**Background**

Hospital rehabilitation departments train patients to walk again after a stroke or spinal injury. Two therapists now hold the patient up and move the legs by hand, and they tire before the patient does. The departments want a wheeled lifting frame with a powered leg exoskeleton, which raises a seated patient and then walks the legs on the spot. Each hospital runs its own machine and pays for its repairs.

**Goals**

- Serve patients from 1.50 to 1.95 m tall and up to 100 kg.
- Take over a patient from a wheelchair whose seat is 450 to 530 mm high, and bring him upright within a minute.
- Bend hips and knees to 90° for sitting.
- Walk at up to one stride every 2.5 s.
- Carry 500 N fore or aft at the patient's shoulders, and 500 N down under each forearm.
- Train for an hour without a mains lead.
- Let everything that touches the patient be wiped, or taken off and washed.
- Let the hospital's technician change the battery or a failed joint with hand tools.

**Constraints**

- It is rolled between rooms through doors 900 mm clear, and parks in a bay 1.25 m long.
- Mass at most 130 kg in all, so that one therapist can push it.
- Supply 48 V DC. Stability when pushed to IEC 60601-1. No finger or foot may be trapped by the lift.
- 120 machines a year.
- Hospitals will pay about €45,000, which leaves €18,000 to build one.
- The maker is a small builder of rehabilitation equipment. Its tooling money covers one hardened injection mould for the whole machine, and two people assemble.

# The design

**Who lifts the patient**

The first question is which part of the machine raises 100 kg. If the knees do it, half the body weight on a lever of only 0.25 m asks 490 × 0.25 = 123 N m at each knee, and the drives grow heavy exactly where they must swing. So I give the lifting to a column and let the leg drives only move the legs. A ceiling hoist would also lift, but it cannot roll to another room.

Walking on the spot leaves two floors to choose from. A motor treadmill adds mass, height and current. I take a loose tray of free rollers, nine lanes with their tops 54 mm above the floor, that slides between the base rails. The legs push the rollers back, and the tray carries the feet while the patient sits and rises.

**The column**

The hips must sink to 575 mm over the seat and rise to 1135 mm for the longest legs (490 + 485 + 93.5 at the ankle + 54 of walkway = 1122.5). That is 560 mm of travel. A push actuator with that stroke is 766 mm between its eyes when closed, so its upper eye ends at 1595 mm. A carriage on a fixed post would need a tall moving part as well as the post. I make the moving part a sleeve, 90 × 110 × 3 mm, over a 50 × 80 × 4 mm mast that stops at 1208 mm. The guide blocks use the whole rail: they run from 290 to 1206 mm on rails from 288 to 1208 mm.

The patient hangs 700 mm ahead of the actuator's line. That is 981 × 0.70 = 687 N m, and over block rows 300 mm apart it makes 2.3 kN a row. The blocks' M4 screws should not see this in shear, so a milled aluminium yoke on the sleeve's wall is the shoulder for each row. From the patient alone the mast sees 687,000 / 18,000 mm³ = 38 MPa, and the 80 × 100 × 2.5 mm boom 981 × 504 / 17,700 = 28 MPa at its cable holes. With the moving machine as far out and 500 N at the shoulders, the mast's foot sees (1422 × 700 + 500 × 1262) / 18,000 = 90 MPa, where S235 yields at 235. Thin mild steel tube is strong enough, and it suits the price: saw, drill in jigs, weld, powder coat. Of the welded steel, only the rail seats on the mast are ground. The welded sleeve will not be true, so each block gets a shim ground to its measured gap.

Patient and about 45 kg of moving machine weigh 1.4 kN, against 4 kN from the bought actuator. Its screw locks itself. It can only push, so it cannot pull the carriage down on a foot; the weight still sinks, so a safety edge under the boom stops a descent. The control box stands 28 mm behind the sleeve, which leaves 25.8 mm over its earth screws for a finger.

**Four equal leg drives**

A leg is about 16% of body mass. Held 30° forward with a straight knee it asks 16 × 9.81 × 0.4 × 0.5 = 31 N m. With the machine's own leg, and the knee bent as in a step, I estimate 37 N m at the hip, still to be tested. With the shank held level in the air, the knee needs (6 × 0.28 + 4 × 0.2) × 9.81 = 24 N m. A smaller knee drive would save some mass, but four equal drives make 480 a year of each turned piece and one set of spares for the hospital to stock. I keep them equal.

Direct drive at 47 N m does not fit beside a hip, and two planetary stages add length and play. A flat motor of 0.66 N m with a 100:1 strain wave set gives 0.66 × 100 × 0.72 = 47.5 N m, 91 N m at peak, and 178°/s. One crossed roller bearing, 50 × 80 × 13 mm, takes the leg's tilting load. Six M6 on a 20 mm radius carry the peak by friction: 91 / 0.020 / 6 = 760 N each, where 10 kN of preload holds about 1.5 kN. Housing, hub and rings are turned from 7075. A steel dowel in a curved groove stops the hip at −20° and 100° and the knee at −5° and 105°.

The one injection mould goes to the drive covers, 112 mm across. The moulding is symmetric, and drilling makes it left or right. End bands, heel cups and seat shoes are sintered in PA12, which needs no tool. The head box is vacuum formed as a pair and cut in two.

I leave the ankles without motors. Two more drives at the far end of the legs would load every hip and break the budget. A caged heel spring holds the toes 6° up until (200 − 27) N on a lever just under 20 mm, about 3.4 N m, presses them down.

**Fitting the patient**

Thigh and shank are each about 0.245 of body height, 368 to 478 mm for our patients. The links adjust from 370 to 490 and 365 to 485 mm in steps of 10 mm, by 30 × 16 mm bars of 7075 in milled sleeves. If an index hole leaves 19 mm of the bar's depth, 91 N m gives 91,000 / (16 × 19² / 6) = 95 MPa. The hip pads set from 290 to 410 mm apart.

The sling hangs from webbing looped round a 25 × 6 mm steel bar. The back plate is 10 mm of 6061. At 500 N on the shoulders it sees 500 × 308 / (220 × 10² / 6) = 42 MPa above the pelvis beam, and about 38 MPa where it narrows to its 80 mm neck.

Under 500 N at the forearm a 38 × 2 mm arm tube alone reaches about 130 MPa but sags some 8 mm, mostly by twisting. A bent brace from the boom shares the load.

**The seat that gets out of the way**

A fixed seat would block the legs. This one slides 500 mm forward on the side frames and tips back flat under the hips, its top 479 mm high. The two shoes run 760 mm apart, and would jam if both steered, so four rollers in the right shoe guide the seat and the left shoe floats 4 mm each way.

**Leads, assembly and service**

A 48 V, 10 Ah pack sits on the rear beam under a screwed lid, with a screw-lock plug. One cable to each leg carries power and CAN to the hip's board, and a second takes them on to the knee's, with a free loop at each joint. Motor leads stay inside their drives. Any of four stop buttons opens two contactors in series.

The base, mast and carriage are welded and coated first. The mast is bolted on and the carriage lowered over it, then come the control box, the actuator and the battery. The legs, built on the bench, go into the pelvis beam from the front. The arm rests follow, then the backrest, which closes the legs in, the harness, side frames and seat, and the walkway slides in last. To change a hip drive, the hip pad and its plate come off and bare the six yoke screws; a knee drive's are reached once the thigh cuff's liner is pulled off. Pad and liner are still glued on in the model.

**Check against the brief**

- Patient size: met by the link ranges. Payload: met for lift, mast and boom on the sums above; the sling's stitching is to be tested. The welds' fatigue and the seat under 100 kg are to be worked out.
- Wheelchair height: 479 mm lies in the range, but the step of up to 51 mm from a high wheelchair is to be tested.
- Rising: met, 560 / 15 = 37 s for the full travel.
- 90° at hip and knee: met, 100° and 105°.
- Stride: the fastest knee step is 21° in a sixteenth of a stride, 134°/s at 2.5 s against 178°/s. Met at the middle leg setting; other lengths to be tested.
- Shoulder and forearm loads: met on stress: 42 MPa of 6061-T6's 276, and 130 of S235's 235. The back plate may flex about 6 mm, to be tested.
- Supply: met, a 48 V pack.
- An hour on battery: 480 Wh allows 480 W on average. To be tested.
- Cleaning: open. Flaps, straps and the sling need a hex key; pads, cushions, arm troughs, cuff liners and the sling's back must change from glue to hook and loop.
- Service: the battery is met; the time to change a joint is to be tested.
- Door: met only with the castors trailing, 825 mm over the seat shoes' bolts. With the front castors turned outward, their pedals reach 959 mm and can strike the jamb in a reversal; they must reach less than 70 mm from the swivel.
- Bay: met, 1112 mm with the walkway in place.
- Mass: my budget is 105 kg, but from the parts' sizes I estimate nearer 119 kg. That is only 11 kg under the limit, so it isn't shown until the parts' masses are summed and the machine weighed.
- Stability: I estimate that it tips backward at 186 N pushed at 1.5 m, where the standard asks at most 150 N; to be tested. On rails 40 mm shorter it would tip at 160 N. That margin is too thin, as a column that goes over backward lands on the therapist. So the rails are 881 mm long, which sets the rear castors further back and adds about 100 × 9.81 × 0.04 / 1.5 = 26 N for the roughly 100 kg that the empty machine weighs without its walkway.
- Trapping: open. The control box's gap is 0.8 mm over ISO 13854's 25 mm for a finger, less than a welded sleeve may be out, so the box must go further back. The safety edge's stopping distance is to be tested.
- Volume: 120 a year leave two people about two days a machine; the assembly time is to be worked out.
- Cost: not costed; to be summed against €18,000. Equal drives, passive ankles, welded tube, one mould and a bought lift serve it.

Three weak spots stay open. The leg drives have no brakes, so after a stop the sling and the locked lift hold the patient. The pelvis keeps its height in gait, and the knees and rocking feet must take up each step's rise. The hospitals are to be asked about both. The seat must be out before the last 170 mm of descent, or the safety edge stops on it; a switch that reports the seat isn't in the model yet.

design.py (build123d, millimetres) builds the pieces and their assembly, and ends with product, the parts list, where each made piece names the folder of its shop programs. Part 1 of 5:

FILE: design.py
"""Lower limb rehabilitation exoskeleton on a castered lifting frame, with its roller walkway."""

import math
from functools import cache

from build123d import *


# ---- Base and side frames
RAIL_X, RAIL_Z, RAIL_LENGTH = 380, 122, 881
RAIL_W, RAIL_H, RAIL_WALL = 40, 80, 2
RAIL_TOP = RAIL_Z + RAIL_H
PLUG_HEAD = 2
BEAM_Y, BEAM_WALL = 775, 3
BEAM_LENGTH = 2 * RAIL_X - RAIL_W
STEM_IN, BLOCK_SCREW_IN, BLOCK_SCREW_Z = 44, 22, 24  # from the rail's end and underside
CASTOR_BLOCK = (35.6, 50, 35)
BLOCK_IN = 35
WHEEL_D, WHEEL_W, WHEEL_GAP, TRAIL = 75, 56, 24, 22
CASTOR_RIVET = (-10, 100)
SQUARE, SQUARE_WALL = 40, 1.5
UPPER_Z, UPPER_LENGTH = 320, 684
POST_Y = (100, 660)
FOOT_T, FOOT_LENGTH, FOOT_PITCH = 4, 84, 64
FOOT_SCREWS = [(0, y + k * FOOT_PITCH / 2) for y in POST_Y for k in (-1, 1)]
POST_LENGTH = UPPER_Z - RAIL_TOP - FOOT_T
UPRIGHT_Y, UPRIGHT_Z, UPRIGHT_LENGTH = 595, 371, 327
PAD_POST_DEPTH, PAD_POST_Z, PAD_POST_LENGTH = 20, 506, 192
PAD_W, PAD_H, PAD_Z, PAD_T, PAD_BOARD_T, SKIN_T = 790, 312, 521, 25, 18, 1
PAD_CORNER, PAD_EDGE, PIPING_INSET, PIPING_R = 30, 16, 3, 2
PAD_SCREW_Z = (525, 645)
BUFFER_Z, BUFFER_D = 680, 20

# ---- The wide pad is the transfer seat: it slides forward on the upper rails and tips back flat, 479 over the floor
PIVOT_Y, PIVOT_Z, SHOE_SPACER_D = 605, 385, 9
SHOE_W, SHOE_GAP, SHOE_SLOT = 58, SQUARE + 1, SQUARE + 8  # outside, round the upright, over the rail: the left shoe floats by 4 each way
SHOE_FRONT, SHOE_REAR, SHOE_SKIRT, SHOE_TAIL = -45, 45, -14, 75  # the right shoe's roof runs on to its rear rollers
SEAT_ROLLER_D, SEAT_ROLLER_W, SEAT_ROLLER_Z = 22, 8, 16
SEAT_ROLLERS = [(k * (SHOE_GAP + SEAT_ROLLER_D) / 2, y) for k in (-1, 1) for y in (-35, 65)]  # in the right shoe, which alone steers the seat
KEEPER_PLAY, SEAT_OVERRUN = 1.5, 5.5  # under the rail, and past each lock until a post stops the keeper
KEEPER = (POST_Y[1] - (SQUARE + SHOE_SPACER_D) / 2 - SEAT_OVERRUN, UPPER_Z - SHOE_SPACER_D / 2 - KEEPER_PLAY)
SEAT_TRAVEL = POST_Y[1] - POST_Y[0] - SQUARE - SHOE_SPACER_D - 2 * SEAT_OVERRUN
SEAT_LOCK, SEAT_LATCH = (601, UPPER_Z + SQUARE / 2), (584, 409)  # y and z of the pins that hold the slide and the fold
LOCK_PIN, LOCK_STROKE, LOCK_HOLE, LATCH_HOLE = 8, 12, 10, 9.5
LOCK_THREAD, LOCK_LENGTH, LOCK_INSERT, LOCK_BOSS, LATCH_BOSS = 16, 26, 20, 27, 30
BUFFER_H = PIVOT_Z - (UPRIGHT_Y + SQUARE / 2 - PIVOT_Y) - UPPER_Z - SQUARE

# ---- Column
COLUMN_Y = 770
SEAT = (180, 100, 12)
FLANGE_T, FLANGE_LENGTH = 12, 205
FLANGE_Z = RAIL_TOP + SEAT[2]
FLANGE_BOLTS = [(x, y) for x in (-70, 70) for y in (-30, 0, 30)]
MAST_W, MAST_D, MAST_WALL, MAST_Z, MAST_LENGTH = 50, 80, 4, FLANGE_Z + FLANGE_T, 982
MAST_FACE = MAST_W / 2 - 0.3  # the rails' seats, ground parallel
GUIDE_W, GUIDE_H, GUIDE_SINK, GUIDE_Z, GUIDE_LENGTH = 42, 9.5, 4.5, 288, 920  # wide profile rail SRS15W
GUIDE_SCREWS = [(11.5 * (-1) ** k, z) for k, z in enumerate(range(20, GUIDE_LENGTH, 40))]  # one in each pair of the rail's holes
DATUM_D, DATUM_LENGTH = 4, 55
DATUMS = [(-(GUIDE_W + DATUM_D) / 2, GUIDE_Z + z) for z in (40, 460, 880)]  # dowels through the mast that both rails lie against
RUNNER, RUNNER_THREAD = (16, 60, 55.5), 4.5  # block SRS15WM
RUNNER_SCREWS = [(y, z) for y in (-22.5, 22.5) for z in (-10, 10)]
RUNNER_Z = (40, 340)  # above the sleeve's lower end
THRUST_SIDES = (-1, 1)  # the load presses the sleeve's front wall toward the lower blocks and its rear wall toward the upper ones
SLEEVE_W, SLEEVE_D, SLEEVE_WALL, SLEEVE_Z, SLEEVE_LENGTH = 90, 110, 3, 738, 932
SLEEVE_FRONT, SLEEVE_REAR = COLUMN_Y - SLEEVE_D / 2, COLUMN_Y + SLEEVE_D / 2
SHIM_T = SLEEVE_W / 2 - SLEEVE_WALL - MAST_FACE - RUNNER[0]
THRUST_YOKE, THRUST_GAP = (83, 10, 20), 56  # width, back and height; between its legs
THRUST_REACH = (SLEEVE_D - RUNNER[1]) / 2 - SLEEVE_WALL
SIGHT_HOLES = (60, 80, 100)
CAP_WALL, CAP_INSIDE, CAP_SCREWS = 2, SLEEVE_W + 0.6, [(-15, -15), (-15, -52)]
CAP_PATH = [68, (90, CAP_WALL), CAP_INSIDE - 2 * CAP_WALL, (90, CAP_WALL), 68]
LIFT_RANGE = (-460, 100)  # hips from 575, for a patient on the seat, to 1135, for the longest legs
LUG_T, LUG_REACH, LUG_EDGE, CLEVIS_W, PIN_D = 6, 43, 18, 32, 10
EYE_W, LUG_PLAY = 18.6, 0.4
UPPER_REACH, UPPER_LUG_RISE = 61, 62
DOUBLER = (SLEEVE_W - 4 * SLEEVE_WALL, 120, 6)  # leads the upper lugs' moment to the sleeve's side walls
ACTUATOR_Y, LOWER_EYE_Z, UPPER_EYE_Z = SLEEVE_REAR + UPPER_REACH, MAST_Z + LUG_REACH, 1495
HANDLE_D, HANDLE_WALL, HANDLE_Y, HANDLE_Z, HANDLE_LENGTH = 25, 1.5, 802, 1323, 210
HANDSET_X = 240
HANDLE_SCREWS = [(y, HANDLE_Z - SLEEVE_Z + z) for y in (-22, 22) for z in (-33, 33)]  # they close the threads for an accessory bracket

# ---- Boxes
BOX_W, BOX_D, BOX_H, BOX_T, BOX_ROUND = 260, 84, 385, 1.5, 16
BOX_Y = SLEEVE_REAR + 28  # the sleeve passes the box and its screw head with the finger gap of ISO 13854
BOX_EARTHS, BEAM_EARTH = [(21, 157), (21, -157)], (285, 174)  # bonding screws
ACTUATOR_D, ROOF_SLOT, GASKET_T, GASKET_SHUT = 40, 46, 3, 2
BOX_FLOOR_SCREWS = [(-60, 20), (60, 20), (60, 60), (-60, 60)]
DOOR_SCREWS = [(x, z) for x in (-118, 118) for z in (-165, 165)]
POWER_BOARD, POWER_AT = (80, 120), (70, 20)
POWER_SCREWS = [(x, y) for x in (-34, 34) for y in (-54, 54)]
POWER_PLUGS = {"battery": (0, -50), "trunk": (-28, 16), "loop": (-35, -16), "lift": (0, 50), "switch": (-35, -41), "contacts": (16, -3), "regulator": (-20, 40),
               "coil A": (-26, -39), "coil B": (-17, -39), "handset": (-26, -21)}
SWITCH_D, SWITCH_Z = 20, -60
DRIVER_AT, DRIVER_PITCH = (-75, 120), 112
REGULATOR_AT, REGULATOR_PITCH = (75, 138), 92
CONTACTOR, CONTACTOR_PITCH, CONTACTOR_X, CONTACTOR_Z = (70, 38, 38), 82, (51, 90), -135
BOX_UNITS = [("Lift driver", DRIVER_AT, DRIVER_PITCH), ("Shunt regulator", REGULATOR_AT, REGULATOR_PITCH), *[("Contactor", (x, CONTACTOR_Z), CONTACTOR_PITCH) for x in CONTACTOR_X]]
BOX_PORT_Y, BOX_PORTS = 50, [(1, -150, 16), (1, 20, 12), (1, 110, 12), (-1, 60, 16), (-1, 150, 12)]  # side, height and gland of battery, stop loop, handset, trunk and lift bus
HOOD, HOOD_X, HOOD_EAR_T, HOOD_EAR_REACH = (240, 104, 112), 280, 3, 7
HOOD_SCREWS = [(-HOOD[0] / 2 - HOOD_EAR_REACH, 0), (100, -RAIL_H / 2 - HOOD_EAR_REACH)]
BATTERY, BATTERY_X, BATTERY_PITCH = (146, 70, 100), 267, 160  # 13S3P pack
BEAM_NUTS = [HOOD_X + HOOD_SCREWS[0][0], BATTERY_X - BATTERY_PITCH / 2, BATTERY_X + BATTERY_PITCH / 2]
BATTERY_LEAD, EAR_T = (215, 270), 2
PACK_SOCKET, PACK_PLUG, PACK_THREAD = (26, 12), (24, 48), (20, 10)  # diameter and length
HATCH_W, HATCH_D, HATCH_DROP, HATCH_LAP = 176, 90, 8, 2  # the pack comes out through the hood's top
HOOD_NOTCH = (192, 308, 52)  # from, to and depth of the finger recess in the hood's front
LID_LEGS, LID_SCREWS = (58, 22), [(x, 14) for x in (-75, 75)]  # front and rear; the screws' depth under the hood's top
CHARGE_AT = (366, 807)
HEAD_W, HEAD_D, HEAD_H, HEAD_Z, HEAD_T, HEAD_WALL = 490, 70, 146, 1173, 3, 2.2
HEAD_SCREWS = [(x, z) for x in (70, 220) for z in (-50, 50)]
HEAD_VENT, HEAD_VENT_AT = (70, 6), (190, 16)
COMPUTER, COMPUTER_PITCH = (200, 40, 80), 216
TRUNK_PORT, LOOP_PORT, BUS_PORT, STOP_X, LEG_PORT = (-135, 25), (-120, -25), (-160, 0), 170, (20, 690)

# ---- Carriage, arm rests and pelvis
HIP_X, HIP_Y, HIP_Z = 220, 186, 1035
BACK_Y, BACK_T = 332, 10
PELVIS = (340, 90, 31)
SLIDER = (170, 50, 20)
SLIDE_PLAY = 0.2
STRIP_W, STRIP_T = 18, 1  # PTFE-faced strips line the sliders' way
SLIDE_WAY = [size + 2 * STRIP_T + SLIDE_PLAY for size in SLIDER[1:]]  # height, depth
HANGER_Z, HANGER_X = 35, (70, 95)
HANGER_SCREWS = [(k * x, HANGER_Z) for k in (-1, 1) for x in HANGER_X]  # through hanger bar and back plate into the pelvis beam
BACK_SCREWS = [(k * x, z) for k in (-1, 1) for x, z in ((95, -HANGER_Z), (155, -HANGER_Z), (155, HANGER_Z))]
PELVIS_BOLTS = [(x, z) for x in (-58, 58) for z in (-35, 35)]
WIDTH_PIN_X, WIDTH_RANGE = 130, (-30, 30)
BOOM_FLANGE = (146, 120, 6)
BOOM_W, BOOM_H, BOOM_WALL = 80, 100, 2.5
BOOM_Y = BACK_Y + BACK_T + PELVIS[2] + BOOM_FLANGE[2]
BOOM_LENGTH = SLEEVE_FRONT - BOOM_Y
BOOM_PORT = (430, 25)
SAFETY_EDGE, SAFETY_EDGE_Y = (25, 310, 20), 545  # under the boom
SPINE_D, SPINE_LENGTH, SPINE_Z = 50, 112, HIP_Z + BOOM_H / 2
ARM_X, ARM_Y, ARM_Z, ARM_FRONT = 332, 615, 1165, 135
ARM_D, ARM_WALL, ARM_R = 38, 2, 60
BRACE_D, BRACE_Y, BRACE_KNEE_Y, BRACE_ANGLE = 32, 688, 430, 40
CLAMP_D, CLAMP_LENGTH, CLAMP_SOCKET, CLAMP_FLAT, CLAMP_SINK = 52, 150, 75, 23, 1
CLAMP_Y = ARM_FRONT + CLAMP_SOCKET
CLAMP_SCREW, CLAMP_KNOB, TROUGH_SCREWS = 55, 135, (88, 118)  # from the clamp's rear end
LEAD_BOX, LEAD_BOX_SINK = (36, 48, 60), 5  # width, length, and depth under the clamp's axis
LEAD_BOX_SCREW, LEAD_HOLES = 9, (21, 41)  # from the clamp's rear end
LEAD_BOX_VENTS = [(x, y) for x in (-7, 7) for y in (-38, -50)]
TROUGH_AT, TROUGH_PLATE = 60, (52, 136, 4)
GRIP_D, GRIP_R, GRIP_ANGLE, GRIP_SPLAY, GRIP_Y, GRIP_RUN, GRIP_RISE = 25, 40, 78, 5, 130, 152, 122
GRIP_STEPS = (0, 20, 40)  # the grip pulls out by these and is held by the knob's dog point

# ---- Leg drives: z runs outward along the joint's axis from HIP_X, and the link hangs along -y
COVER_R, COVER_TOP, COVER_WALL, CAP_R, CAP_SINK = 56, 76, 2.5, 46, 1.2
TAIL_W, TAIL_TOP, TAIL_EDGE, TAIL_END, LINK_END = 64, 43, 15, -225, -237
YOKE_R, YOKE_IN, YOKE_OUT, YOKE_SINK = 52.5, -16, -4, 6.5
PLATE_IN, PLATE_OUT, PLATE_R, PLATE_W = -3, 5, 52.5, 58
BEARING_BORE, BEARING_D, BEARING_IN, BEARING_OUT = 50, 80, 3, 16  # crossed rollers CRBH 5013
SEAL_BORE, SEAL_D = 56, 66
O_RING, O_RING_GROOVE = (69, 1), (1.5, 0.75)  # centre line and cord; width and depth: squeezed 25%, filled 70%
HOUSING_D, HOUSING_FLANGE, HOUSING_TOP, PILOT_D = 98, 102, 38, 24
BEARING_SHIM, BEARING_NIP = 0.2, 0.02  # a shim, picked to the measured ring, makes each ring stand proud by the nip, so that the screws clamp it
BEARING_FLOOR = BEARING_IN - BEARING_SHIM + BEARING_NIP
SPLINE_D, CUP_IN, CUP_BOSS, SPLINE_IN, SPLINE_OUT = 85, 18, 21, 28, 35  # strain wave set CSD-25-100
RATIO = 100
STATOR_D, STATOR_IN, WINDING_TOP, ROTOR_BORE, ROTOR_IN, ROTOR_FLOOR = 69, 41, 54, 42, 40, 39  # frameless motor 70 x 10
BELL_IN, BELL_SEAT, BELL_OUT, BALL_Z = 55, 57, 60, (44, 50)
BOARD_D, BOARD_Z, BOARD_T = 80, 64, 1.6
SOCKET_R, MOTOR_LEAD, LEAD_PITCH, ENTRY_Z, TAIL_LEAD_Z = 26, (0, 29), 4.8, 63, 32
PLUG_REACH, CORE_D = 13, 1.5
SENSOR_SOCKET, SENSOR_REACH = (16, -30), 5
ROD_D, ROD_Z, ROD_LENGTH = 6, 9, 50
STOP_R, STOP_ANGLE, STOP_D, STOP_GROOVE = 45.5, 50, 8, 6
SEAT_PRESS, DOWEL_PRESS = 0.01, 0.02  # interference of bearing seats (k5, K6) and of dowels
PILOT_PLAY, RING_PLAY, BOND_PLAY = 0.01, 0.02, 0.02  # the pilots and the bonded bearings keep the wave generator within 0.025 of the axis


def circle_of(radius, count, start=0):
    return [(radius * math.cos(a), radius * math.sin(a)) for a in (math.radians(start + 360 * k / count) for k in range(count))]


YOKE_BOLTS = circle_of(20, 6)
PLATE_SCREWS = circle_of(STOP_R, 6)
CUP_BOLTS = circle_of(16, 12, 15)  # M4, as the big-bore flexspline of the CSD-25 has them
SPLINE_SCREWS = circle_of(37.5, 12, 15)  # M3, as its circular spline has them
WAVE_SCREWS = circle_of(15, 4, 45)
BOARD_SCREWS = circle_of(30.5, 4, 45)
STOP_SEATS = {side: circle_of(STOP_R, 1, side * STOP_ANGLE - 90)[0] for side in (1, -1)}
COVER_SCREWS = [(-22, -63), (22, -63)]

# ---- Links
BAR_W, BAR_T = 30, 16
BAR_MID = PLATE_OUT + (BAR_T + SLIDE_PLAY) / 2
CHANNEL_W, CHANNEL_TOP, CHANNEL_START = 50, 28, -75
CHANNEL_SCREWS = [(x, y) for x in (-20, 20) for y in (-85, -170, -219)]
BAND_SCREW = (-231, 11)
COLLAR_LENGTH, COLLAR_SCREWS = 28, [(-20, 21.5), (20, 21.5)]
LEVER_Z = BAR_MID - 3.5  # beside the index groove
INDEX_Y, INDEX_PITCH, INDEX_STROKE, INDEX_GROOVE = -203, 10, 5, 3.5
THIGH, THIGH_RANGE = 430, (370, 490)
SHANK, SHANK_RANGE = 415, (365, 485)  # with the thigh, for patients of 1.50 to 1.95 m
THIGH_BAR, SHANK_BAR_TOP, STEM_END = (60, 316), 311, 95  # above the joint below
BAR_BOLTS = [(x, y) for x in (-8, 8) for y in (69, 87)]
HIP_STEM = BACK_Y + BACK_T + SLIDE_WAY[1] / 2 - HIP_Y
SLIDER_LET_IN, SLIDER_BOLT_PITCH = 3, 28
HIP_RANGE, KNEE_RANGE, ANKLE_RANGE = (-20, 100), (-5, 105), (-30, 20)
ANKLE_SET = 6  # the springs hold the toes up by this angle
POSE = {"left": (-7, 2), "right": (29, 35)}  # hip and knee flexion
FORK_R, FORK_DROP, FORK_GAP = 29, 78, 18.2
FORK_BOLTS = [(across, along) for across in (-9, 9) for along in (-10, 10)]
WING, LOBE_R, SPRING_X, SPRING_FLOOR = 27, 7, 20, 59.5
HEEL_SPRING_D, HEEL_BORE, TOE_SPRING_D, TOE_BORE = 14, 14.5, 12, 13
HEEL_PIN_D, HEEL_PIN_HEAD, CAGE_WEB, CLIP_ROOM = 8, 3, 3, 14
# Diameter, wire, coils, fitted length and preload. The heel spring is caged on its pin, so its 200 N hold the toes up with 3.4 N m before the ankle gives at all
ANKLE_SPRINGS = {"Heel spring": (HEEL_SPRING_D, 2.5, 13, SPRING_FLOOR - HEEL_PIN_HEAD, 10), "Toe spring": (TOE_SPRING_D, 1.3, 15, SPRING_FLOOR, 17)}
FOOT_IN, FOOT_W, HEEL, TOE = 83, 104, 95, 175
FOOTPLATE_T, FILM_T, TREAD_T, SOLE_T = 10, 0.5, 3, 5
ARCH = (-40, -15)  # between the two treads
HEEL_WALL, HEEL_FRONT = 8, 15
HEEL_SCREWS = [(-48, 25), (48, 25), (0, 91)]
FOOT_STRAP_AT = (28, 34)
FOOT_GLAND, SOLE_TAB_W = (76, 39), 20

# ---- Cuffs and harness. A path lists straights and (angle, inside radius) bends
THIGH_CUFF_Y, CALF_CUFF_Y, CUFF_SPACER_T, SHIN_SEAT = 67, -140, 12, 2
CUFF_SCREWS = [(x, y) for x in (-9, 9) for y in (-10, 10)]
SHELL_T, PADDED_T, CLOTH_T, WEBBING_T, WEBBING_W = 6, 10, 5, 2, 50
SHELL_PATH, SHELL_FRONT, SHELL_W = [90, (55, 48), 26], -75, 64
LINER_PATH, LINER_FRONT = [95, (55, 48 - CLOTH_T), 30], -80
ANCHOR_IN, STRAP_ROOT, EYELET_HOLE, EYELET_H = 13, 16, 7.7, 6  # a strap's screw, from the shell's end and from its own
# Shell, flap and strap close round a thigh of 600 and a calf of 500, with a lap of 100
THIGH_FLAP_PATH, CALF_FLAP_PATH = [48, (-35, 60), 45], [100, (-25, 120), 120]
THIGH_STRAP, CALF_STRAP = 480, 240
THIGH_STRAP_BENDS = {"left": [135, (-90, 20), 12, (-88, 20)], "right": [72, (-57, 30), 15, (80, 60)]}
STRAP_Y = (-139, INDEX_Y)
BAND_SIDE = [20, (90, WEBBING_T), TAIL_TOP - TAIL_EDGE - PLATE_IN - 2 * WEBBING_T, (-90, TAIL_EDGE)]
BAND_PATH = [*BAND_SIDE, TAIL_W - 2 * TAIL_EDGE, *reversed(BAND_SIDE)]
HIP_PAD, HIP_PAD_AT, HIP_PLATE_T = (140, 150, 23), (12, 55), 6
HIP_PLATE_SCREWS = (32, 62)  # behind the hip
ANCHOR_SCREWS = [(0, -12), (0, 12)]
HIP_ANCHORS = [(-4, 98, 210), (46, 78, 90)]  # buckles of the leg loop and the shoulder strap: behind and above the hip, and the strap's way, up from straight back
BACK_ANCHORS, ANCHOR_T = [(60, 110), (14, 210)], 4  # buckles of the waist belt and the chest belt, on each side
LUMBAR_T, LUMBAR_H, LUMBAR_TOP, CUSHION_Z, NECK_Z = 40, 139, 54, 1166, 1249
SHOULDER_X, SHOULDER_Z, SHOULDER_SCREWS = 84, 1388, [(12, -16), (12, 16)]
STRAP_SQUEEZE, WIDE_WASHER_T, WASHER_T = 1, 1.2, 1.6
HANGER_BAR, HANGER_PACKER = (210, 25, 6), (45, 25, 3)
HANGER_W, HANGER_LAP, HANGER_SLANT, HANGER_BEND = 100, (-220, -120), 60, 6  # the lap is sewn between these heights over the hips
SHOULDER_YOKE_PATH = [26, (100, 10), 20]
SHOULDER_BENDS = {"left": [*SHOULDER_YOKE_PATH, (72, 60), 40, (42, 80), 10, (-34, 30)], "right": [*SHOULDER_YOKE_PATH, (45, 90), 45, (20, 90), 65, (-55, 30)]}
# Flat lengths. The hip belt's webbing and the side belt's tail close round hips of 1300; with a tail at each end the chest belt closes round 1150 and
# the waist belt round 1300; a shoulder strap and its tail reach 780 to the hip plate. The open ends lie folded
SHOULDER_STRAP, STRAP_TAIL, BELT_WEBBING, LEG_LOOP, TAIL_LAP = 420, 540, 720, 650, 88
SLING_PATH = [215, (60, 70), 85]
SIDE_BELT_PATH = [40, (60, 30), 85]
HIP_BELT, BUCKLE_AT = 268, 185
DRAPE_PATHS = {"waist": [385, (180, ARM_D / 2), 90], "chest": [195, (180, ARM_D / 2), 90]}

# ---- Walkway
TRAY_W, TRAY_LENGTH, TRAY_AT = 604, 990, (0, 385)
MAT_T, TRAY_T, RIM_W, RIM_H, RIM_WALL = 3, 2, 25, 50, 2
LANES, LANE_PITCH, TRACK_LENGTH, TRACK_PITCH = 9, 61, 936, 920
ROLLERS, ROLLER_D, ROLLER_PITCH, ROLLER_Z = 33, 22, 27, 38
LANE_X = [(k - (LANES - 1) / 2) * LANE_PITCH for k in range(LANES)]
CORNER_T, CORNER_SCREW, BOW_PITCH, BOW_FOOT = 2, 38, 196, 4
CORNER_PATH = [50, (90, CORNER_T), 50]
CORNER_REACH = CORNER_PATH[0] + CORNER_T
RIM_SCREWS = [(x, z) for x in (-159, 159) for z in (-11, 11)]

# ---- Standard threads and heads
PITCH = {2.5: 0.45, 3: 0.5, 4: 0.7, 5: 0.8, 6: 1, 8: 1.25, 10: 1.5, 12: 1.75}
CLEAR = {2.5: 2.7, 3: 3.4, 4: 4.5, 5: 5.5, 6: 6.6, 8: 9, 10: 11, 12: 13}
CAP_HEAD = {2.5: (4.5, 2), 3: (5.5, 2.5), 4: (7, 3), 5: (8.5, 4), 6: (10, 5), 8: (13, 6), 10: (16, 8)}  # ISO 4762: head, key
BUTTON_HEAD = {3: (5.7, 2), 4: (7.6, 2.5), 5: (9.5, 3), 6: (10.5, 4)}  # ISO 7380: head, key
GLAND = {12: (6, 15, 16.7, 22), 16: (10, 19, 21.2, 25)}  # bore, hexagon, cap, height

DRAFT, FORM_DRAFT = 1, 3  # degrees, on moulded and on formed covers
LEAN = math.tan(math.radians(DRAFT))

X, Y, Z = Vector(1, 0, 0), Vector(0, 1, 0), Vector(0, 0, 1)
CUT = Mode.SUBTRACT


# ---- Features that many pieces share


def block(x0, x1, y0, y1, z0, z1, mode=Mode.ADD):
    with Locations(((x0 + x1) / 2, (y0 + y1) / 2, (z0 + z1) / 2)):
        Box(abs(x1 - x0), abs(y1 - y0), abs(z1 - z0), mode=mode)


def slab(sketch, start, end, plane=Plane.XY, mode=Mode.ADD):
    """Extrudes a sketch between two heights over a plane."""
    extrude(plane.offset(start) * sketch, amount=end - start, dir=plane.z_dir, mode=mode)


def outline(*corners):
    """A polygon of (x, y) or (x, y, corner radius)."""
    with BuildSketch() as sketch:
        with BuildLine():
            Polyline([c[:2] for c in corners], close=True)
        make_face()
        for x, y, radius in (c for c in corners if len(c) == 3):
            fillet(sketch.vertices().sort_by_distance((x, y, 0))[0], radius)
    return sketch.sketch


def symmetric(*half):
    """An outline from its corners on the +x side."""
    return outline(*half, *[(-c[0], *c[1:]) for c in reversed(half)])


def panel(width, height, radius=0, at=(0, 0)):
    with BuildSketch() as sketch:
        with Locations(at):
            RectangleRounded(width, height, radius) if radius else Rectangle(width, height)
    return sketch.sketch


def disc(d, at=(0, 0)):
    with BuildSketch() as sketch:
        with Locations(at):
            Circle(d / 2)
    return sketch.sketch


def hexagon(across):
    with BuildSketch() as sketch:
        RegularPolygon(across / 2, 6, major_radius=False)
    return sketch.sketch


def racket(radius, width, length, blend, corner=3):
    """A disc with a stem along -y."""
    with BuildSketch() as sketch:
        Circle(radius)
        Rectangle(width, length, align=(Align.CENTER, Align.MAX))
        fillet([v for v in sketch.vertices() if -length + 1 < v.Y < -1], blend)
        fillet(sketch.vertices().group_by(Axis.Y)[0], corner)
    return sketch.sketch


def turned(profile, plane=Plane.XY, mode=Mode.ADD):
    """Revolves (diameter, height) corners about a plane's normal."""
    section = Plane.XZ * outline(*[(d / 2, *rest) for d, *rest in profile])
    revolve(plane * section, Axis(plane.origin, plane.z_dir), mode=mode)


def ring(bore, d, start, end, plane=Plane.XY, mode=Mode.ADD):
    turned([(bore, start), (d, start), (d, end), (bore, end)], plane, mode)


def bored(profile, mouths, way):
    """Cuts a hole of (diameter, depth) corners at each mouth."""
    section = Plane.XZ * outline(*[(d / 2, z) for d, z in [(0, 0), *profile]])
    tool = Solid.revolve(section.face(), 360, Axis.Z)
    add([Plane(mouth, z_dir=way) * tool for mouth in mouths], mode=CUT)


def drilled(d, mouths, way, depth, point=False):
    bored([(d, 0), (d, depth), (0, depth + 0.3 * d * point)], mouths, way)


def tapped(size, mouths, way, depth):
    """A blind thread, with its tap drill two pitches deeper."""
    core, bottom = size - PITCH[size], depth + 2 * PITCH[size]
    bored([(size, 0), (size, depth), (core, depth), (core, bottom), (0, bottom + 0.3 * core)], mouths, way)


def countersunk(size, mouths, way, depth):
    head, d = 2.24 * size, CLEAR[size]
    bored([(head, 0), (d, (head - d) / 2), (d, depth), (0, depth)], mouths, way)


def counterbored(size, mouths, way, depth, sink):
    head, d = CAP_HEAD[size][0] + 1, CLEAR[size]
    bored([(head, 0), (head, sink), (d, sink), (d, depth), (0, depth)], mouths, way)


def level(points, z):
    return [(x, y, z) for x, y in points]


def box_tube(width, height, wall, length):
    """Hollow section along z, with outside corners of twice the wall."""
    slab(panel(width, height, 2 * wall), 0, length)
    slab(panel(width - 2 * wall, height - 2 * wall, wall), 0, length, mode=CUT)


def padded(sketch, thickness, edge, draft=2):
    """A moulded shape with a flat back, draft and a rounded face."""
    pad = extrude(sketch, amount=thickness, dir=Z, taper=draft)
    fillet(pad.edges().group_by(Axis.Z)[-1], edge)


def cored_boss(spot, bore, start, end, within):
    """A hollow pillar that hangs from a moulded roof, with a straight seat for an insert."""
    grow = 1.2 * LEAN * (end - start)
    with BuildPart(mode=Mode.PRIVATE) as boss:
        turned([(bore, start), (bore + 4, start), (bore + 4.3 + grow, end + 12), (0, end + 12), (0, end), (bore - grow, end), (bore, start + 1.5 * bore)], Plane((*spot, 0)))
    add(boss.part & within)


def k_factor(radius, thickness):
    return 0.38 if radius <= thickness else 0.43 if radius <= 3 * thickness else 0.5


def stations(path, thickness):
    """Where each straight and bend of a path begins and ends in the flat."""
    marks = [0]
    for leg in path:
        bent = isinstance(leg, tuple)
        marks.append(marks[-1] + (math.radians(abs(leg[0])) * (leg[1] + k_factor(leg[1], thickness) * thickness) if bent else leg))
    return marks


def filled(length, bends, thickness):
    """A path that runs on straight to a flat length."""
    return [*bends, length - stations(bends, thickness)[-1]]


def stowed(length, plies, thickness):
    """The path of an open strap that lies folded to and fro."""
    ply = (length - stations([(180, thickness)] * (plies - 1), thickness)[-1]) / plies
    return [*[leg for k in range(plies - 1) for leg in (ply, (180 * (-1) ** k, thickness))], ply]


def path_end(path, thickness):
    """Where the blank's plane lies after a path."""
    place = Location()
    for leg in path:
        if isinstance(leg, tuple):
            centre = leg[1] + thickness if leg[0] > 0 else -leg[1]
            place = place * Pos(0, 0, centre) * Rot(0, -leg[0], 0) * Pos(0, 0, -centre)
        else:
            place = place * Pos(leg, 0, 0)
    return place


def strip(path, thickness, width, corner=0):
    length = stations(path, thickness)[-1]
    return panel(length, width, corner, (length / 2, 0))


def folded(blank, path, thickness):
    """Folds a blank that starts at x = 0 along a path; a positive angle folds up."""
    marks, zones = stations(path, thickness), []
    for k, (leg, start, end) in enumerate(zip(path, marks, marks[1:])):
        place = path_end(path[:k], thickness)
        faces = (Pos(-start, 0) * blank & panel(end - start, 4000, at=((end - start) / 2, 0))).faces()
        if isinstance(leg, tuple):
            angle, radius = leg
            centre = radius + thickness if angle > 0 else -radius
            for box in (face.bounding_box() for face in faces):
                section = Plane.YZ * panel(box.size.Y, thickness, at=(box.center().Y, thickness / 2))
                zones.append(place * Solid.revolve(section.face(), abs(angle), Axis((0, 0, centre), Y * -angle)))
        else:
            zones += [place * Solid.extrude(face, Z * thickness) for face in faces]
    add(zones)


def index_track(plane, first, last):
    """Index holes along a plane's x, in a groove whose ends stop the pulled plunger."""
    with BuildSketch() as groove:
        with Locations(((first + last) / 2, 0)):
            SlotOverall(last - first + 5.3, 6)
    slab(groove.sketch, -INDEX_GROOVE, 0, plane, CUT)
    drilled(5.1, [plane.from_local_coords((x, 0)) for x in range(first, last + 1, INDEX_PITCH)], -plane.z_dir, 9, point=True)


# ---- Base


def lower_rail(hood_screws):
    """Along z; its y points down."""
    with BuildPart() as rail:
        box_tube(RAIL_W, RAIL_H, RAIL_WALL, RAIL_LENGTH)
        drilled(CLEAR[12], [(0, RAIL_H / 2, z) for z in (STEM_IN, RAIL_LENGTH - STEM_IN)], -Y, RAIL_WALL)
        side = 1 if hood_screws else -1
        drilled(CLEAR[6], [(side * RAIL_W / 2, RAIL_H / 2 - BLOCK_SCREW_Z, z) for z in (BLOCK_SCREW_IN, RAIL_LENGTH - BLOCK_SCREW_IN)], X * -side, RAIL_WALL)
        drilled(7, [(0, -RAIL_H / 2, y - PLUG_HEAD) for _, y in FOOT_SCREWS], Y, RAIL_WALL)
        if hood_screws:
            drilled(6, [(HOOD_X + x - RAIL_X, -RAIL_H / 2, BEAM_Y + y - PLUG_HEAD) for x, y in hood_screws], Y, RAIL_WALL)
    return rail.part


def make_left_rail():
    return lower_rail(HOOD_SCREWS[1:])


def make_right_rail():
    return lower_rail([])


def make_rear_beam():
    with BuildPart() as beam:
        box_tube(RAIL_H, RAIL_H, BEAM_WALL, BEAM_LENGTH)
        drilled(6, [(0, RAIL_H / 2, BEAM_LENGTH / 2 + x) for x in BEAM_NUTS], -Y, BEAM_WALL)
        drilled(6.6, [(0, -RAIL_H / 2, BEAM_LENGTH / 2)], Y, BEAM_WALL)  # weld vent
        drilled(6, [(-RAIL_H / 2, BEAM_EARTH[1] - RAIL_Z - RAIL_H / 2, BEAM_LENGTH / 2 + BEAM_EARTH[0])], X, BEAM_WALL)
    return beam.part


def make_mast_seat():
    with BuildPart() as seat:
        slab(panel(*SEAT[:2], 6), 0, SEAT[2])
        drilled(10, level(FLANGE_BOLTS, 0), Z, SEAT[2])
    return seat.part


def make_castor_block():
    """Lies in the rail's end and takes the castor's M12 stem"""
    width, length, height = CASTOR_BLOCK
    with BuildPart() as nut:
        slab(panel(width, length), 0, height)
        drilled(12, [(0, STEM_IN - BLOCK_IN, 0)], Z, height)
        drilled(6, [(-width / 2, BLOCK_SCREW_IN - BLOCK_IN, BLOCK_SCREW_Z - RAIL_WALL)], X, width)
        chamfer(nut.edges().filter_by(GeomType.LINE).group_by(Axis.Z)[0], RAIL_WALL)
    return nut.part


def make_upper_rail():
    with BuildPart() as rail:
        box_tube(SQUARE, SQUARE, SQUARE_WALL, UPPER_LENGTH)
        drilled(LOCK_HOLE, [(-SQUARE / 2, 0, SEAT_LOCK[0] - PLUG_HEAD - y) for y in (0, SEAT_TRAVEL)], X, SQUARE_WALL)  # the seat's lock
    return rail.part


def make_rail_post():
    with BuildPart() as post:
        box_tube(SQUARE, SQUARE, SQUARE_WALL, POST_LENGTH)
    return post.part


def make_post_foot():
    with BuildPart() as foot:
        slab(panel(SQUARE, FOOT_LENGTH, 4), 0, FOOT_T)
        drilled(CLEAR[5], [(0, k * FOOT_PITCH / 2, 0) for k in (-1, 0, 1)], Z, FOOT_T)  # the middle one vents the post
    return foot.part


def make_upright():
    with BuildPart() as upright:
        box_tube(SQUARE, SQUARE, SQUARE_WALL, UPRIGHT_LENGTH)
        drilled(9.1, [(0, SQUARE / 2, z - UPRIGHT_Z) for z in PAD_SCREW_Z], -Y, SQUARE)
        drilled(9.2, [(SQUARE / 2, PIVOT_Y - UPRIGHT_Y, PIVOT_Z - UPRIGHT_Z)], -X, SQUARE)
        drilled(7, [(0, SQUARE / 2, BUFFER_Z - UPRIGHT_Z)], -Y, SQUARE_WALL)
    return upright.part


def make_latch_upright():
    """The right upright, whose inner wall takes the latch."""
    with BuildPart() as upright:
        add(make_upright())
        drilled(LATCH_HOLE, [(SQUARE / 2, SEAT_LATCH[0] - UPRIGHT_Y, SEAT_LATCH[1] - UPRIGHT_Z)], -X, SQUARE_WALL)
    return upright.part


SHOE_Z = UPPER_Z + SQUARE / 2
*SHOE_BOLTS, SHOE_LOCK, SHOE_LATCH = [(y - PIVOT_Y, z - SHOE_Z) for y, z in ((PIVOT_Y, PIVOT_Z), KEEPER, SEAT_LOCK, SEAT_LATCH)]
SHOE_STEP = UPRIGHT_Z - PLUG_HEAD - SHOE_Z
SHOE_CREST = (14, 58)


def shoe_blank():
    """Rides on the upper rail, whose axis is its y. The upright turns between its cheeks and stands on its step"""
    crest, top = SHOE_CREST
    (keeper, low), half = SHOE_BOLTS[1], SHOE_W / 2
    skirt = [(SHOE_FRONT, SEAT_ROLLER_Z, 4), (SHOE_LOCK[0] - 12, SHOE_SKIRT, 4), (keeper - 16, SHOE_SKIRT), (keeper - 11, low - 11, 6), (keeper + 11, low - 11, 6), (SHOE_REAR, SEAT_ROLLER_Z)]
    slab(outline(*skirt, (SHOE_REAR, SHOE_STEP), (crest, top, 10), (-crest, top, 10), (SHOE_FRONT, SHOE_STEP)), -half, half, Plane.YZ)


def shoe_ways():
    block(-SHOE_SLOT / 2, SHOE_SLOT / 2, SHOE_FRONT, SHOE_TAIL, -SQUARE, SQUARE / 2, CUT)
    block(-SHOE_GAP / 2, SHOE_GAP / 2, SHOE_FRONT, SHOE_TAIL, SHOE_STEP, 90, CUT)
    slab(panel(SHOE_GAP, 30, 2), 0, SHOE_STEP, mode=CUT)  # the upright's heel swings through
    drilled(6.2, [(-SHOE_W / 2, *spot) for spot in SHOE_BOLTS], X, SHOE_W)


def lock_boss(spot, d, cheek, side):
    """Holds the insert of a lock, outward from a cheek's inner face."""
    slab(disc(d, spot), side * cheek, side * (cheek + LOCK_LENGTH), Plane.YZ)
    drilled(LOCK_INSERT, [(side * cheek, *spot)], X * side, LOCK_LENGTH)


def make_left_seat_shoe():
    with BuildPart() as shoe:
        shoe_blank()
        shoe_ways()
        lock_boss(SHOE_LOCK, LOCK_BOSS, SHOE_SLOT / 2, -1)
    return shoe.part


def make_right_seat_shoe():
    """Carries the four rollers that grip the rail's sides, and the latch of the fold."""
    y, z = SHOE_LATCH
    with BuildPart() as shoe:
        shoe_blank()
        block(-SHOE_W / 2, SHOE_W / 2, SHOE_REAR, SHOE_TAIL, SEAT_ROLLER_Z, SHOE_STEP)
        slab(outline((SHOE_FRONT, SHOE_STEP), (SHOE_CREST[0], SHOE_STEP), (SHOE_CREST[0], 56), (y + 10, z + 10), (y - 14, z)), SHOE_GAP / 2, SHOE_W / 2, Plane.YZ)
        for spot in SEAT_ROLLERS:
            slab(disc(18, spot), SEAT_ROLLER_Z, SHOE_STEP)
        shoe_ways()
        slab(panel(30, 32, 6, (0, SHOE_REAR)), 0, SHOE_STEP, mode=CUT)
        drilled(SEAT_ROLLER_D + 4, level(SEAT_ROLLERS, SEAT_ROLLER_Z), -Z, SQUARE)
        drilled(7, level(SEAT_ROLLERS, SEAT_ROLLER_Z), Z, 11)  # the rollers' inserts
        lock_boss(SHOE_LOCK, LOCK_BOSS, SHOE_SLOT / 2, 1)
        lock_boss(SHOE_LATCH, LATCH_BOSS, SHOE_GAP / 2, 1)
    return shoe.part


def make_pad_post():
    with BuildPart() as post:
        box_tube(SQUARE, PAD_POST_DEPTH, SQUARE_WALL, PAD_POST_LENGTH)
        drilled(9.1, [(0, PAD_POST_DEPTH / 2, z - PAD_POST_Z) for z in PAD_SCREW_Z], -Y, PAD_POST_DEPTH)
    return post.part


def make_pad_board():
    with BuildPart() as board:
        slab(pad_edge(0), 0, PAD_BOARD_T)
        drilled(8, [(x, z - PAD_Z, 0) for x in (-RAIL_X, RAIL_X) for z in PAD_SCREW_Z], Z, PAD_BOARD_T)
    return board.part


def pad_edge(grown):
    return panel(PAD_W + 2 * grown, PAD_H + 2 * grown, PAD_CORNER + grown)


def piped(skin):
    """The rounded face, and the bead of the seam that runs round it."""
    padded(pad_edge(skin), PAD_T + skin, PAD_EDGE + skin)
    with BuildPart(mode=Mode.PRIVATE) as bead:
        padded(pad_edge(skin - PIPING_INSET), PAD_T + skin - PIPING_INSET, PIPING_R + skin)
    add(bead.part)


def make_wide_pad():
    with BuildPart() as pad:
        piped(0)
    return pad.part


def upholstered(skin, back=PAD_BOARD_T):
    """Board and foam as one shape, grown by a skin."""
    with BuildPart() as shape:
        piped(skin)
        slab(pad_edge(skin), -back, 0)
    return shape.part


def make_pad_cover():
    return upholstered(SKIN_T) - upholstered(0)


# ---- Column


def make_mast_flange():
    with BuildPart() as flange:
        slab(panel(SEAT[0], FLANGE_LENGTH, 6, (0, (FLANGE_LENGTH - SEAT[1]) / 2)), 0, FLANGE_T)
        slab(panel(30, 60, 8), 0, FLANGE_T, mode=CUT)  # weld vent
        drilled(CLEAR[10], level(FLANGE_BOLTS, 0), Z, FLANGE_T)
        drilled(5, [(x, BOX_Y - COLUMN_Y + y, 0) for x, y in BOX_FLOOR_SCREWS], Z, FLANGE_T)
    return flange.part


def make_mast():
    with BuildPart() as mast:
        box_tube(MAST_W, MAST_D, MAST_WALL, MAST_LENGTH)
        for side in (1, -1):
            drilled(4, [(side * MAST_W / 2, side * y, GUIDE_Z - MAST_Z + z) for y, z in GUIDE_SCREWS], X * -side, MAST_WALL)
            block(side * MAST_FACE, side * MAST_W, -MAST_D, MAST_D, 0, MAST_LENGTH, CUT)
        drilled(DATUM_D - DOWEL_PRESS, [(MAST_W / 2, y, z - MAST_Z) for y, z in DATUMS], -X, MAST_W)
    return mast.part


def make_lug():
    with BuildPart() as lug:
        slab(symmetric((LUG_EDGE, -LUG_REACH), (LUG_EDGE, LUG_EDGE, 3)), -LUG_T / 2, LUG_T / 2)
        drilled(PIN_D + 0.2, [(0, 0, -LUG_T / 2)], Z, LUG_T)
    return lug.part


def make_upper_lug():
    """Its x points down."""
    root = DOUBLER[2] - UPPER_REACH
    with BuildPart() as lug:
        slab(outline((LUG_EDGE, root), (LUG_EDGE, LUG_EDGE, 16), (-12, LUG_EDGE, 16), (-UPPER_LUG_RISE, root)), -LUG_T / 2, LUG_T / 2)
        drilled(PIN_D + 0.2, [(0, 0, -LUG_T / 2)], Z, LUG_T)
    return lug.part


def make_lug_doubler():
    with BuildPart() as doubler:
        slab(panel(*DOUBLER[:2], 8), 0, DOUBLER[2])
    return doubler.part


PIN_PROFILE = [(0, -2.5), (14, -2.5), (15, -2), (15, 0), (PIN_D - 0.04, 0), (PIN_D - 0.04, CLEVIS_W + 3), (PIN_D - 1, CLEVIS_W + 3.5), (0, CLEVIS_W + 3.5)]
PIN_GROOVE = (8, CLEVIS_W + 0.3, CLEVIS_W + 1.4)  # DIN 6799 8


def make_clevis_pin():
    with BuildPart() as pin:
        turned(PIN_PROFILE)
        ring(PIN_GROOVE[0], PIN_D, *PIN_GROOVE[1:], mode=CUT)
    return pin.part


def make_column_sleeve():
    with BuildPart() as sleeve:
        box_tube(SLEEVE_W, SLEEVE_D, SLEEVE_WALL, SLEEVE_LENGTH)
        for side in (1, -1):
            drilled(CLEAR[4], [(side * SLEEVE_W / 2, y, at + z) for at in RUNNER_Z for y, z in RUNNER_SCREWS], X * -side, SLEEVE_WALL)
            drilled(3.5, [(side * SLEEVE_W / 2, 0, z) for z in SIGHT_HOLES], X * -side, SLEEVE_WALL)
            drilled(4, [(side * SLEEVE_W / 2, y, z) for y, z in HANDLE_SCREWS], X * -side, SLEEVE_WALL)
            drilled(3, [(side * SLEEVE_W / 2, y, SLEEVE_LENGTH + z) for y, z in CAP_SCREWS], X * -side, SLEEVE_WALL)
        for side, z in zip(THRUST_SIDES, RUNNER_Z):
            drilled(CLEAR[5], [(0, side * SLEEVE_D / 2, z)], Y * -side, SLEEVE_WALL)
    return sleeve.part


def make_block_shim():
    """Steel, ground to the gap that is measured between its block and the welded sleeve"""
    with BuildPart() as shim:
        slab(panel(RUNNER[1], 36, 3), 0, SHIM_T)
        drilled(CLEAR[4], level(RUNNER_SCREWS, 0), Z, SHIM_T)
    return shim.part


def make_thrust_yoke():
    """Its back lies on the sleeve's wall, at y = 0, and its legs are the shoulders of two guide blocks"""
    width, back, height = THRUST_YOKE
    with BuildPart() as yoke:
        slab(symmetric((width / 2 - 3, 0), (width / 2, 3), (width / 2, THRUST_REACH, 1), (THRUST_GAP / 2, THRUST_REACH, 1), (THRUST_GAP / 2, back, 6)), -height / 2, height / 2)
        drilled(5, [(0, 0, 0)], Y, back)
    return yoke.part


def column_cap_blank():
    """Starts at the lower edge of the left cheek."""
    marks = stations(CAP_PATH, CAP_WALL)
    half = [(0, 70, 3), (0, -36, 18), (marks[2] + 0.5, -36), (marks[2] + 0.5, -SLEEVE_D / 2, 4)]
    holes = [disc(CLEAR[3], (x, y)) for y, z in CAP_SCREWS for x in (marks[1] + z, marks[4] - z)]
    return outline(*half, *[(marks[-1] - x, *rest) for x, *rest in reversed(half)]) - holes


def make_column_cap():
    with BuildPart() as cap:
        folded(column_cap_blank(), CAP_PATH, CAP_WALL)
    return cap.part


def make_rear_handle():
    with BuildPart() as handle:
        ring(HANDLE_D - 2 * HANDLE_WALL, HANDLE_D, 0, HANDLE_LENGTH)
    return handle.part


# ---- Control box, battery hood and head box

BOX_BEND, BOX_CORNER, BOX_LIP = (90, 2), 2 + BOX_T, 16
BOX_SIDE = [BOX_LIP, BOX_BEND, BOX_D - BOX_CORNER - BOX_ROUND - BOX_T, (90, BOX_ROUND)]
BOX_PATH = [*BOX_SIDE, BOX_W - 2 * (BOX_ROUND + BOX_T), *reversed(BOX_SIDE)]
BOX_START = BOX_W / 2 - BOX_CORNER - BOX_LIP


def make_box_wall():
    """Starts at the left rear lip; its y is up and its z forward."""
    with BuildPart() as wall:
        folded(strip(BOX_PATH, BOX_T, BOX_H), BOX_PATH, BOX_T)
        drilled(4.2, [(x - BOX_START, z, 0) for x, z in DOOR_SCREWS], Z, BOX_T)
        drilled(4.2, [(POWER_AT[0] + x - BOX_START, POWER_AT[1] + z, BOX_D) for x, z in POWER_SCREWS], -Z, BOX_T)
        drilled(3, [(x - BOX_START, z + k * pitch / 2, BOX_D) for _, (x, z), pitch in BOX_UNITS for k in (-1, 1)], -Z, BOX_T)
        drilled(CLEAR[4], [(x - BOX_START, z, BOX_D) for x, z in BOX_EARTHS], -Z, BOX_T)
        for side, z, gland_size in BOX_PORTS:
            drilled(gland_size + 0.5, [(side * BOX_W / 2 - BOX_START, z, BOX_D - BOX_PORT_Y)], X * -side, BOX_T)
        drilled(SWITCH_D, [(BOX_W / 2 - BOX_START, SWITCH_Z, BOX_D - BOX_PORT_Y)], -X, BOX_T)
    return wall.part

def box_plan():
    return symmetric((BOX_W / 2, 0, BOX_ROUND + BOX_T), (BOX_W / 2, BOX_D, BOX_CORNER))


def make_box_floor():
    with BuildPart() as floor:
        slab(box_plan(), 0, BOX_T)
        slab(panel(50, 52, 4, (0, ACTUATOR_Y - BOX_Y)), 0, BOX_T, mode=CUT)
        drilled(CLEAR[5], level(BOX_FLOOR_SCREWS, 0), Z, BOX_T)
    return floor.part


def make_box_top():
    with BuildPart() as top:
        slab(box_plan(), 0, BOX_T)
        slab(panel(ROOF_SLOT, 146, 22, (0, ACTUATOR_Y - BOX_Y + 50)), 0, BOX_T, mode=CUT)
    return top.part


TUBE_TO_DOOR = BOX_Y + BOX_D - ACTUATOR_Y
DOOR_PATH = [BOX_H + BOX_T + GASKET_SHUT - BOX_BEND[1], BOX_BEND, TUBE_TO_DOOR - BOX_BEND[1]]


def box_door_blank():
    """Starts at the lower edge. Its lip reaches over the roof's slot as far as the actuator's tube."""
    end = stations(DOOR_PATH, BOX_T)[-1]
    with BuildSketch() as blank:
        add(strip(DOOR_PATH, BOX_T, BOX_W - 4, 4))
        with Locations((end, 0)):
            Circle(ROOF_SLOT / 2, mode=CUT)
        with Locations([(BOX_H / 2 + z, x) for x, z in DOOR_SCREWS]):
            Circle(CLEAR[3] / 2, mode=CUT)
        with Locations((BOX_H / 2, 0)), GridLocations(240, 140, 2, 2), GridLocations(10, 1, 4, 1):
            SlotOverall(60, 4, rotation=90, mode=CUT)  # vents
    return blank.sketch


def make_box_door():
    with BuildPart() as door:
        folded(box_door_blank(), DOOR_PATH, BOX_T)
    return door.part


def make_roof_gasket():
    """Closed-cell foam that grips the actuator's tube, closes the roof's slot and runs along under the door's lip"""
    rear, half, collar = TUBE_TO_DOOR - 1, BOX_W / 2 - 4, ROOF_SLOT / 2 + 8
    with BuildPart() as gasket:
        slab(symmetric((collar, -collar, 20), (collar, rear - 14, 4), (half, rear - 14, 2), (half, rear, 2)), 0, GASKET_T)
        drilled(ACTUATOR_D - 1, [(0, 0, 0)], Z, GASKET_T)
    return gasket.part


HOOD_PATH = [HOOD[2] - BOX_CORNER, BOX_BEND, HOOD[1] - 2 * BOX_CORNER, BOX_BEND, HOOD[2] - BOX_CORNER]
HOOD_Y = BEAM_Y - RAIL_H / 2


def battery_hood_blank():
    """Front, top and rear; its y is the frame's x."""
    marks = stations(HOOD_PATH, BOX_T)
    top, middle, sill = marks[2] - BOX_CORNER, BATTERY_X - HOOD_X, HOOD[2] - HATCH_DROP
    near, far, (start, end), floor = middle - HATCH_W / 2, middle + HATCH_W / 2, [x - HOOD_X for x in HOOD_NOTCH[:2]], HOOD[2] - HOOD_NOTCH[2]
    hatch = outline((sill, near, 2), (top + HATCH_D, near, 4), (top + HATCH_D, far, 4), (sill, far, 2), (sill, end, 6), (floor, end - 10, 14), (floor, start + 10, 14), (sill, start, 6))
    ports = [disc(12.5, (top + CHARGE_AT[1] - HOOD_Y, CHARGE_AT[0] - HOOD_X)), disc(PACK_PLUG[0] + 3, (marks[-1] - BATTERY_LEAD[1] + RAIL_TOP, BATTERY_LEAD[0] - HOOD_X))]
    nuts = [disc(4.2, (marks[-1] - HOOD[2] + depth, middle + x)) for x, depth in LID_SCREWS]
    return strip(HOOD_PATH, BOX_T, HOOD[0] - 2 * BOX_T) - [hatch, *ports, *nuts]


def make_battery_hood():
    with BuildPart() as hood:
        folded(battery_hood_blank(), HOOD_PATH, BOX_T)
    return hood.part


LID_PATH = [LID_LEGS[1], BOX_BEND, HOOD[1] - 2 * BOX_CORNER - 0.5, BOX_BEND, LID_LEGS[0]]


def battery_lid_blank():
    """Rear, top and front. It lies on the hood, and its front goes down behind the finger recess."""
    marks, wide, narrow = stations(LID_PATH, BOX_T), HATCH_W / 2 + HATCH_LAP, HATCH_W / 2 - 1
    half = [(0, wide, 4), (marks[3] - 2, wide, 2), (marks[3] - 2, narrow), (marks[-1], narrow, 6)]
    holes = [disc(CLEAR[3], (LID_LEGS[1] + BOX_BEND[1] - depth, x)) for x, depth in LID_SCREWS]
    return outline(*[(x, -y, *corner) for x, y, *corner in half], *reversed(half)) - holes


def make_battery_lid():
    with BuildPart() as lid:
        folded(battery_lid_blank(), LID_PATH, BOX_T)
    return lid.part


def make_hood_end():
    with BuildPart() as end:
        slab(symmetric((HOOD[1] / 2, 0), (HOOD[1] / 2, HOOD[2], BOX_CORNER)), 0, BOX_T)
    return end.part


def make_hood_ear():
    with BuildPart() as ear:
        slab(symmetric((12, -8, 5), (12, HOOD_EAR_REACH)), 0, HOOD_EAR_T)
        drilled(CLEAR[4], [(0, 0, 0)], Z, HOOD_EAR_T)
    return ear.part


def make_head_plate():
    with BuildPart() as plate:
        slab(panel(HEAD_W, HEAD_H, 14), 0, HEAD_T)
        drilled(CLEAR[6], [(side * x, z, 0) for side in (1, -1) for x, z in HEAD_SCREWS], Z, HEAD_T)
        drilled(3, [(k * COMPUTER_PITCH / 2, 0, 0) for k in (-1, 1)], Z, HEAD_T)
        drilled(16.5, [(*TRUNK_PORT, 0)], Z, HEAD_T)  # gland M16
        drilled(12.5, level((LOOP_PORT, BUS_PORT), 0), Z, HEAD_T)  # glands M12
        drilled(22.3, [(STOP_X, 0, 0)], Z, HEAD_T)  # IEC 60947-5-1 panel hole
    return plate.part


def head_body(wall):
    with BuildPart() as body:
        padded(panel(HEAD_W - 2 * wall, HEAD_H - 2 * wall, 14 - wall), HEAD_D - wall, 10 - wall, FORM_DRAFT)
    return body.part


HEAD_NOTCHES = [(56, (0, -HEAD_H / 2, SLEEVE_FRONT - HEAD_T - LEG_PORT[1]), Y), (14, (0, ARM_Z - HEAD_Z, HEAD_D), -Z)]  # for the leads from the boom and the spine


def make_left_head_shell():
    """One half of the box on the sleeve, which is formed whole and cut in two."""
    with BuildPart() as shell:
        add(head_body(0))
        add(head_body(HEAD_WALL), mode=CUT)
        block(-HEAD_W, 0.1, -HEAD_H, HEAD_H, 0, HEAD_D, CUT)
        block(0, HEAD_W, -HEAD_H, HEAD_H, 0, 0.3, CUT)  # the posts seat on the plate, and the trimmed rim stays clear
        for d, mouth, inward in HEAD_NOTCHES:
            drilled(d, [mouth], inward, 6)
        with BuildSketch(Plane.XY.offset(HEAD_D)):
            with Locations(HEAD_VENT_AT):
                SlotOverall(*HEAD_VENT)
        extrude(amount=-HEAD_WALL, mode=CUT)
    return shell.part


def make_right_head_shell():
    return mirror(make_left_head_shell(), Plane.YZ)


SHELL_POST = (16, HEAD_D - HEAD_WALL)


def make_shell_post():
    """Bonded into a head shell, with a seat for an insert"""
    with BuildPart() as post:
        slab(disc(SHELL_POST[0]), 0, SHELL_POST[1])
        drilled(7, [(0, 0, 0)], Z, 12, point=True)
    return post.part


# ---- Carriage and arm rests


def make_boom():
    """Along z, backward; its y points down."""
    with BuildPart() as boom:
        box_tube(BOOM_W, BOOM_H, BOOM_WALL, BOOM_LENGTH)
        drilled(12.5, [(k * LEG_PORT[0], -BOOM_H / 2, LEG_PORT[1] - BOOM_Y) for k in (-1, 1)], Y, BOOM_WALL)
        drilled(12.5, [(0, -BOOM_H / 2, LEG_PORT[1] - BOOM_Y)], Y, BOOM_H)
        drilled(12.5, [(-BOOM_W / 2, -BOOM_PORT[1], BOOM_PORT[0] - BOOM_Y)], X, BOOM_W)
    return boom.part


def make_boom_flange():
    with BuildPart() as flange:
        slab(panel(*BOOM_FLANGE[:2], 10), 0, BOOM_FLANGE[2])
        slab(panel(56, 76, 8), 0, BOOM_FLANGE[2], mode=CUT)
        drilled(CLEAR[8], level(PELVIS_BOLTS, 0), Z, BOOM_FLANGE[2])
    return flange.part


def make_spine():
    with BuildPart() as spine:
        box_tube(BOOM_W, SPINE_D, BOOM_WALL, SPINE_LENGTH)
        drilled(12.5, [(BOOM_W / 2, 0, ARM_Z - SPINE_Z)], -X, BOOM_W)  # the grips' leads
        drilled(12.5, [(0, SPINE_D / 2, ARM_Z - SPINE_Z)], -Y, BOOM_WALL)
    return spine.part


def bent_tube(corners, radius, d, wall):
    with BuildLine() as path:
        FilletPolyline(corners, radius=radius)
    mouth = Plane(corners[0], z_dir=Vector(corners[1]) - Vector(corners[0]))
    sweep(mouth * (disc(d) - disc(d - 2 * wall)), path.wire())


ARM_OUT = ARM_X - BOOM_W / 2
ARM_CORNERS = [(0, 0, 0), (ARM_OUT, 0, 0), (ARM_OUT, ARM_FRONT - ARM_Y, 0)]
BRACE_RISE = ARM_Z - HIP_Z
BRACE_TIP_Z = BRACE_RISE - 5
BRACE_TIP_Y = BRACE_KNEE_Y - BRACE_Y - BRACE_TIP_Z / math.tan(math.radians(BRACE_ANGLE))
GRIP_LEG = GRIP_R * math.tan(math.radians(GRIP_ANGLE / 2))
GRIP_WAY = Vector(0, -math.cos(math.radians(GRIP_ANGLE)), math.sin(math.radians(GRIP_ANGLE)))
GRIP_CORNERS = [Vector(), Y * -(GRIP_RUN + GRIP_LEG), Y * -(GRIP_RUN + GRIP_LEG) + GRIP_WAY * (GRIP_LEG + GRIP_RISE)]


def make_arm_tube():
    with BuildPart() as tube:
        bent_tube(ARM_CORNERS, ARM_R, ARM_D, ARM_WALL)
        drilled(5.2, [(ARM_OUT - ARM_D, CLAMP_Y - CLAMP_SCREW - ARM_Y, 0)], X, 2 * ARM_D)
        drilled(7, [(ARM_OUT, CLAMP_Y - at - ARM_Y, -ARM_D) for at in LEAD_HOLES], Z, 2 * ARM_D)
    return tube.part


def brace_corners(side):
    return [(0, 0, 0), (side * ARM_OUT, 0, 0), (side * ARM_OUT, BRACE_KNEE_Y - BRACE_Y, 0), (side * ARM_OUT, BRACE_TIP_Y, BRACE_TIP_Z)]


def brace(side):
    with BuildPart() as tube:
        bent_tube(brace_corners(side), ARM_R, BRACE_D, ARM_WALL)
        drilled(ARM_D + 0.25, [(side * ARM_OUT, BRACE_TIP_Y - 80, BRACE_RISE)], Y, 160)  # coped to the arm tube
    return tube.part


def make_left_brace():
    return brace(1)


def make_right_brace():
    return brace(-1)


ARM_BORE, GRIP_BORE = ARM_D + 0.5, GRIP_D + 0.3
CLAMP_PROFILE = [(ARM_BORE + 1, 0), (CLAMP_D - 6, 0), (CLAMP_D, 3), (CLAMP_D, CLAMP_LENGTH - 5), (CLAMP_D - 10, CLAMP_LENGTH), (GRIP_BORE + 1, CLAMP_LENGTH),
                 (GRIP_BORE, CLAMP_LENGTH - 0.5), (GRIP_BORE, CLAMP_SOCKET), (ARM_BORE, CLAMP_SOCKET), (ARM_BORE, 0.5)]
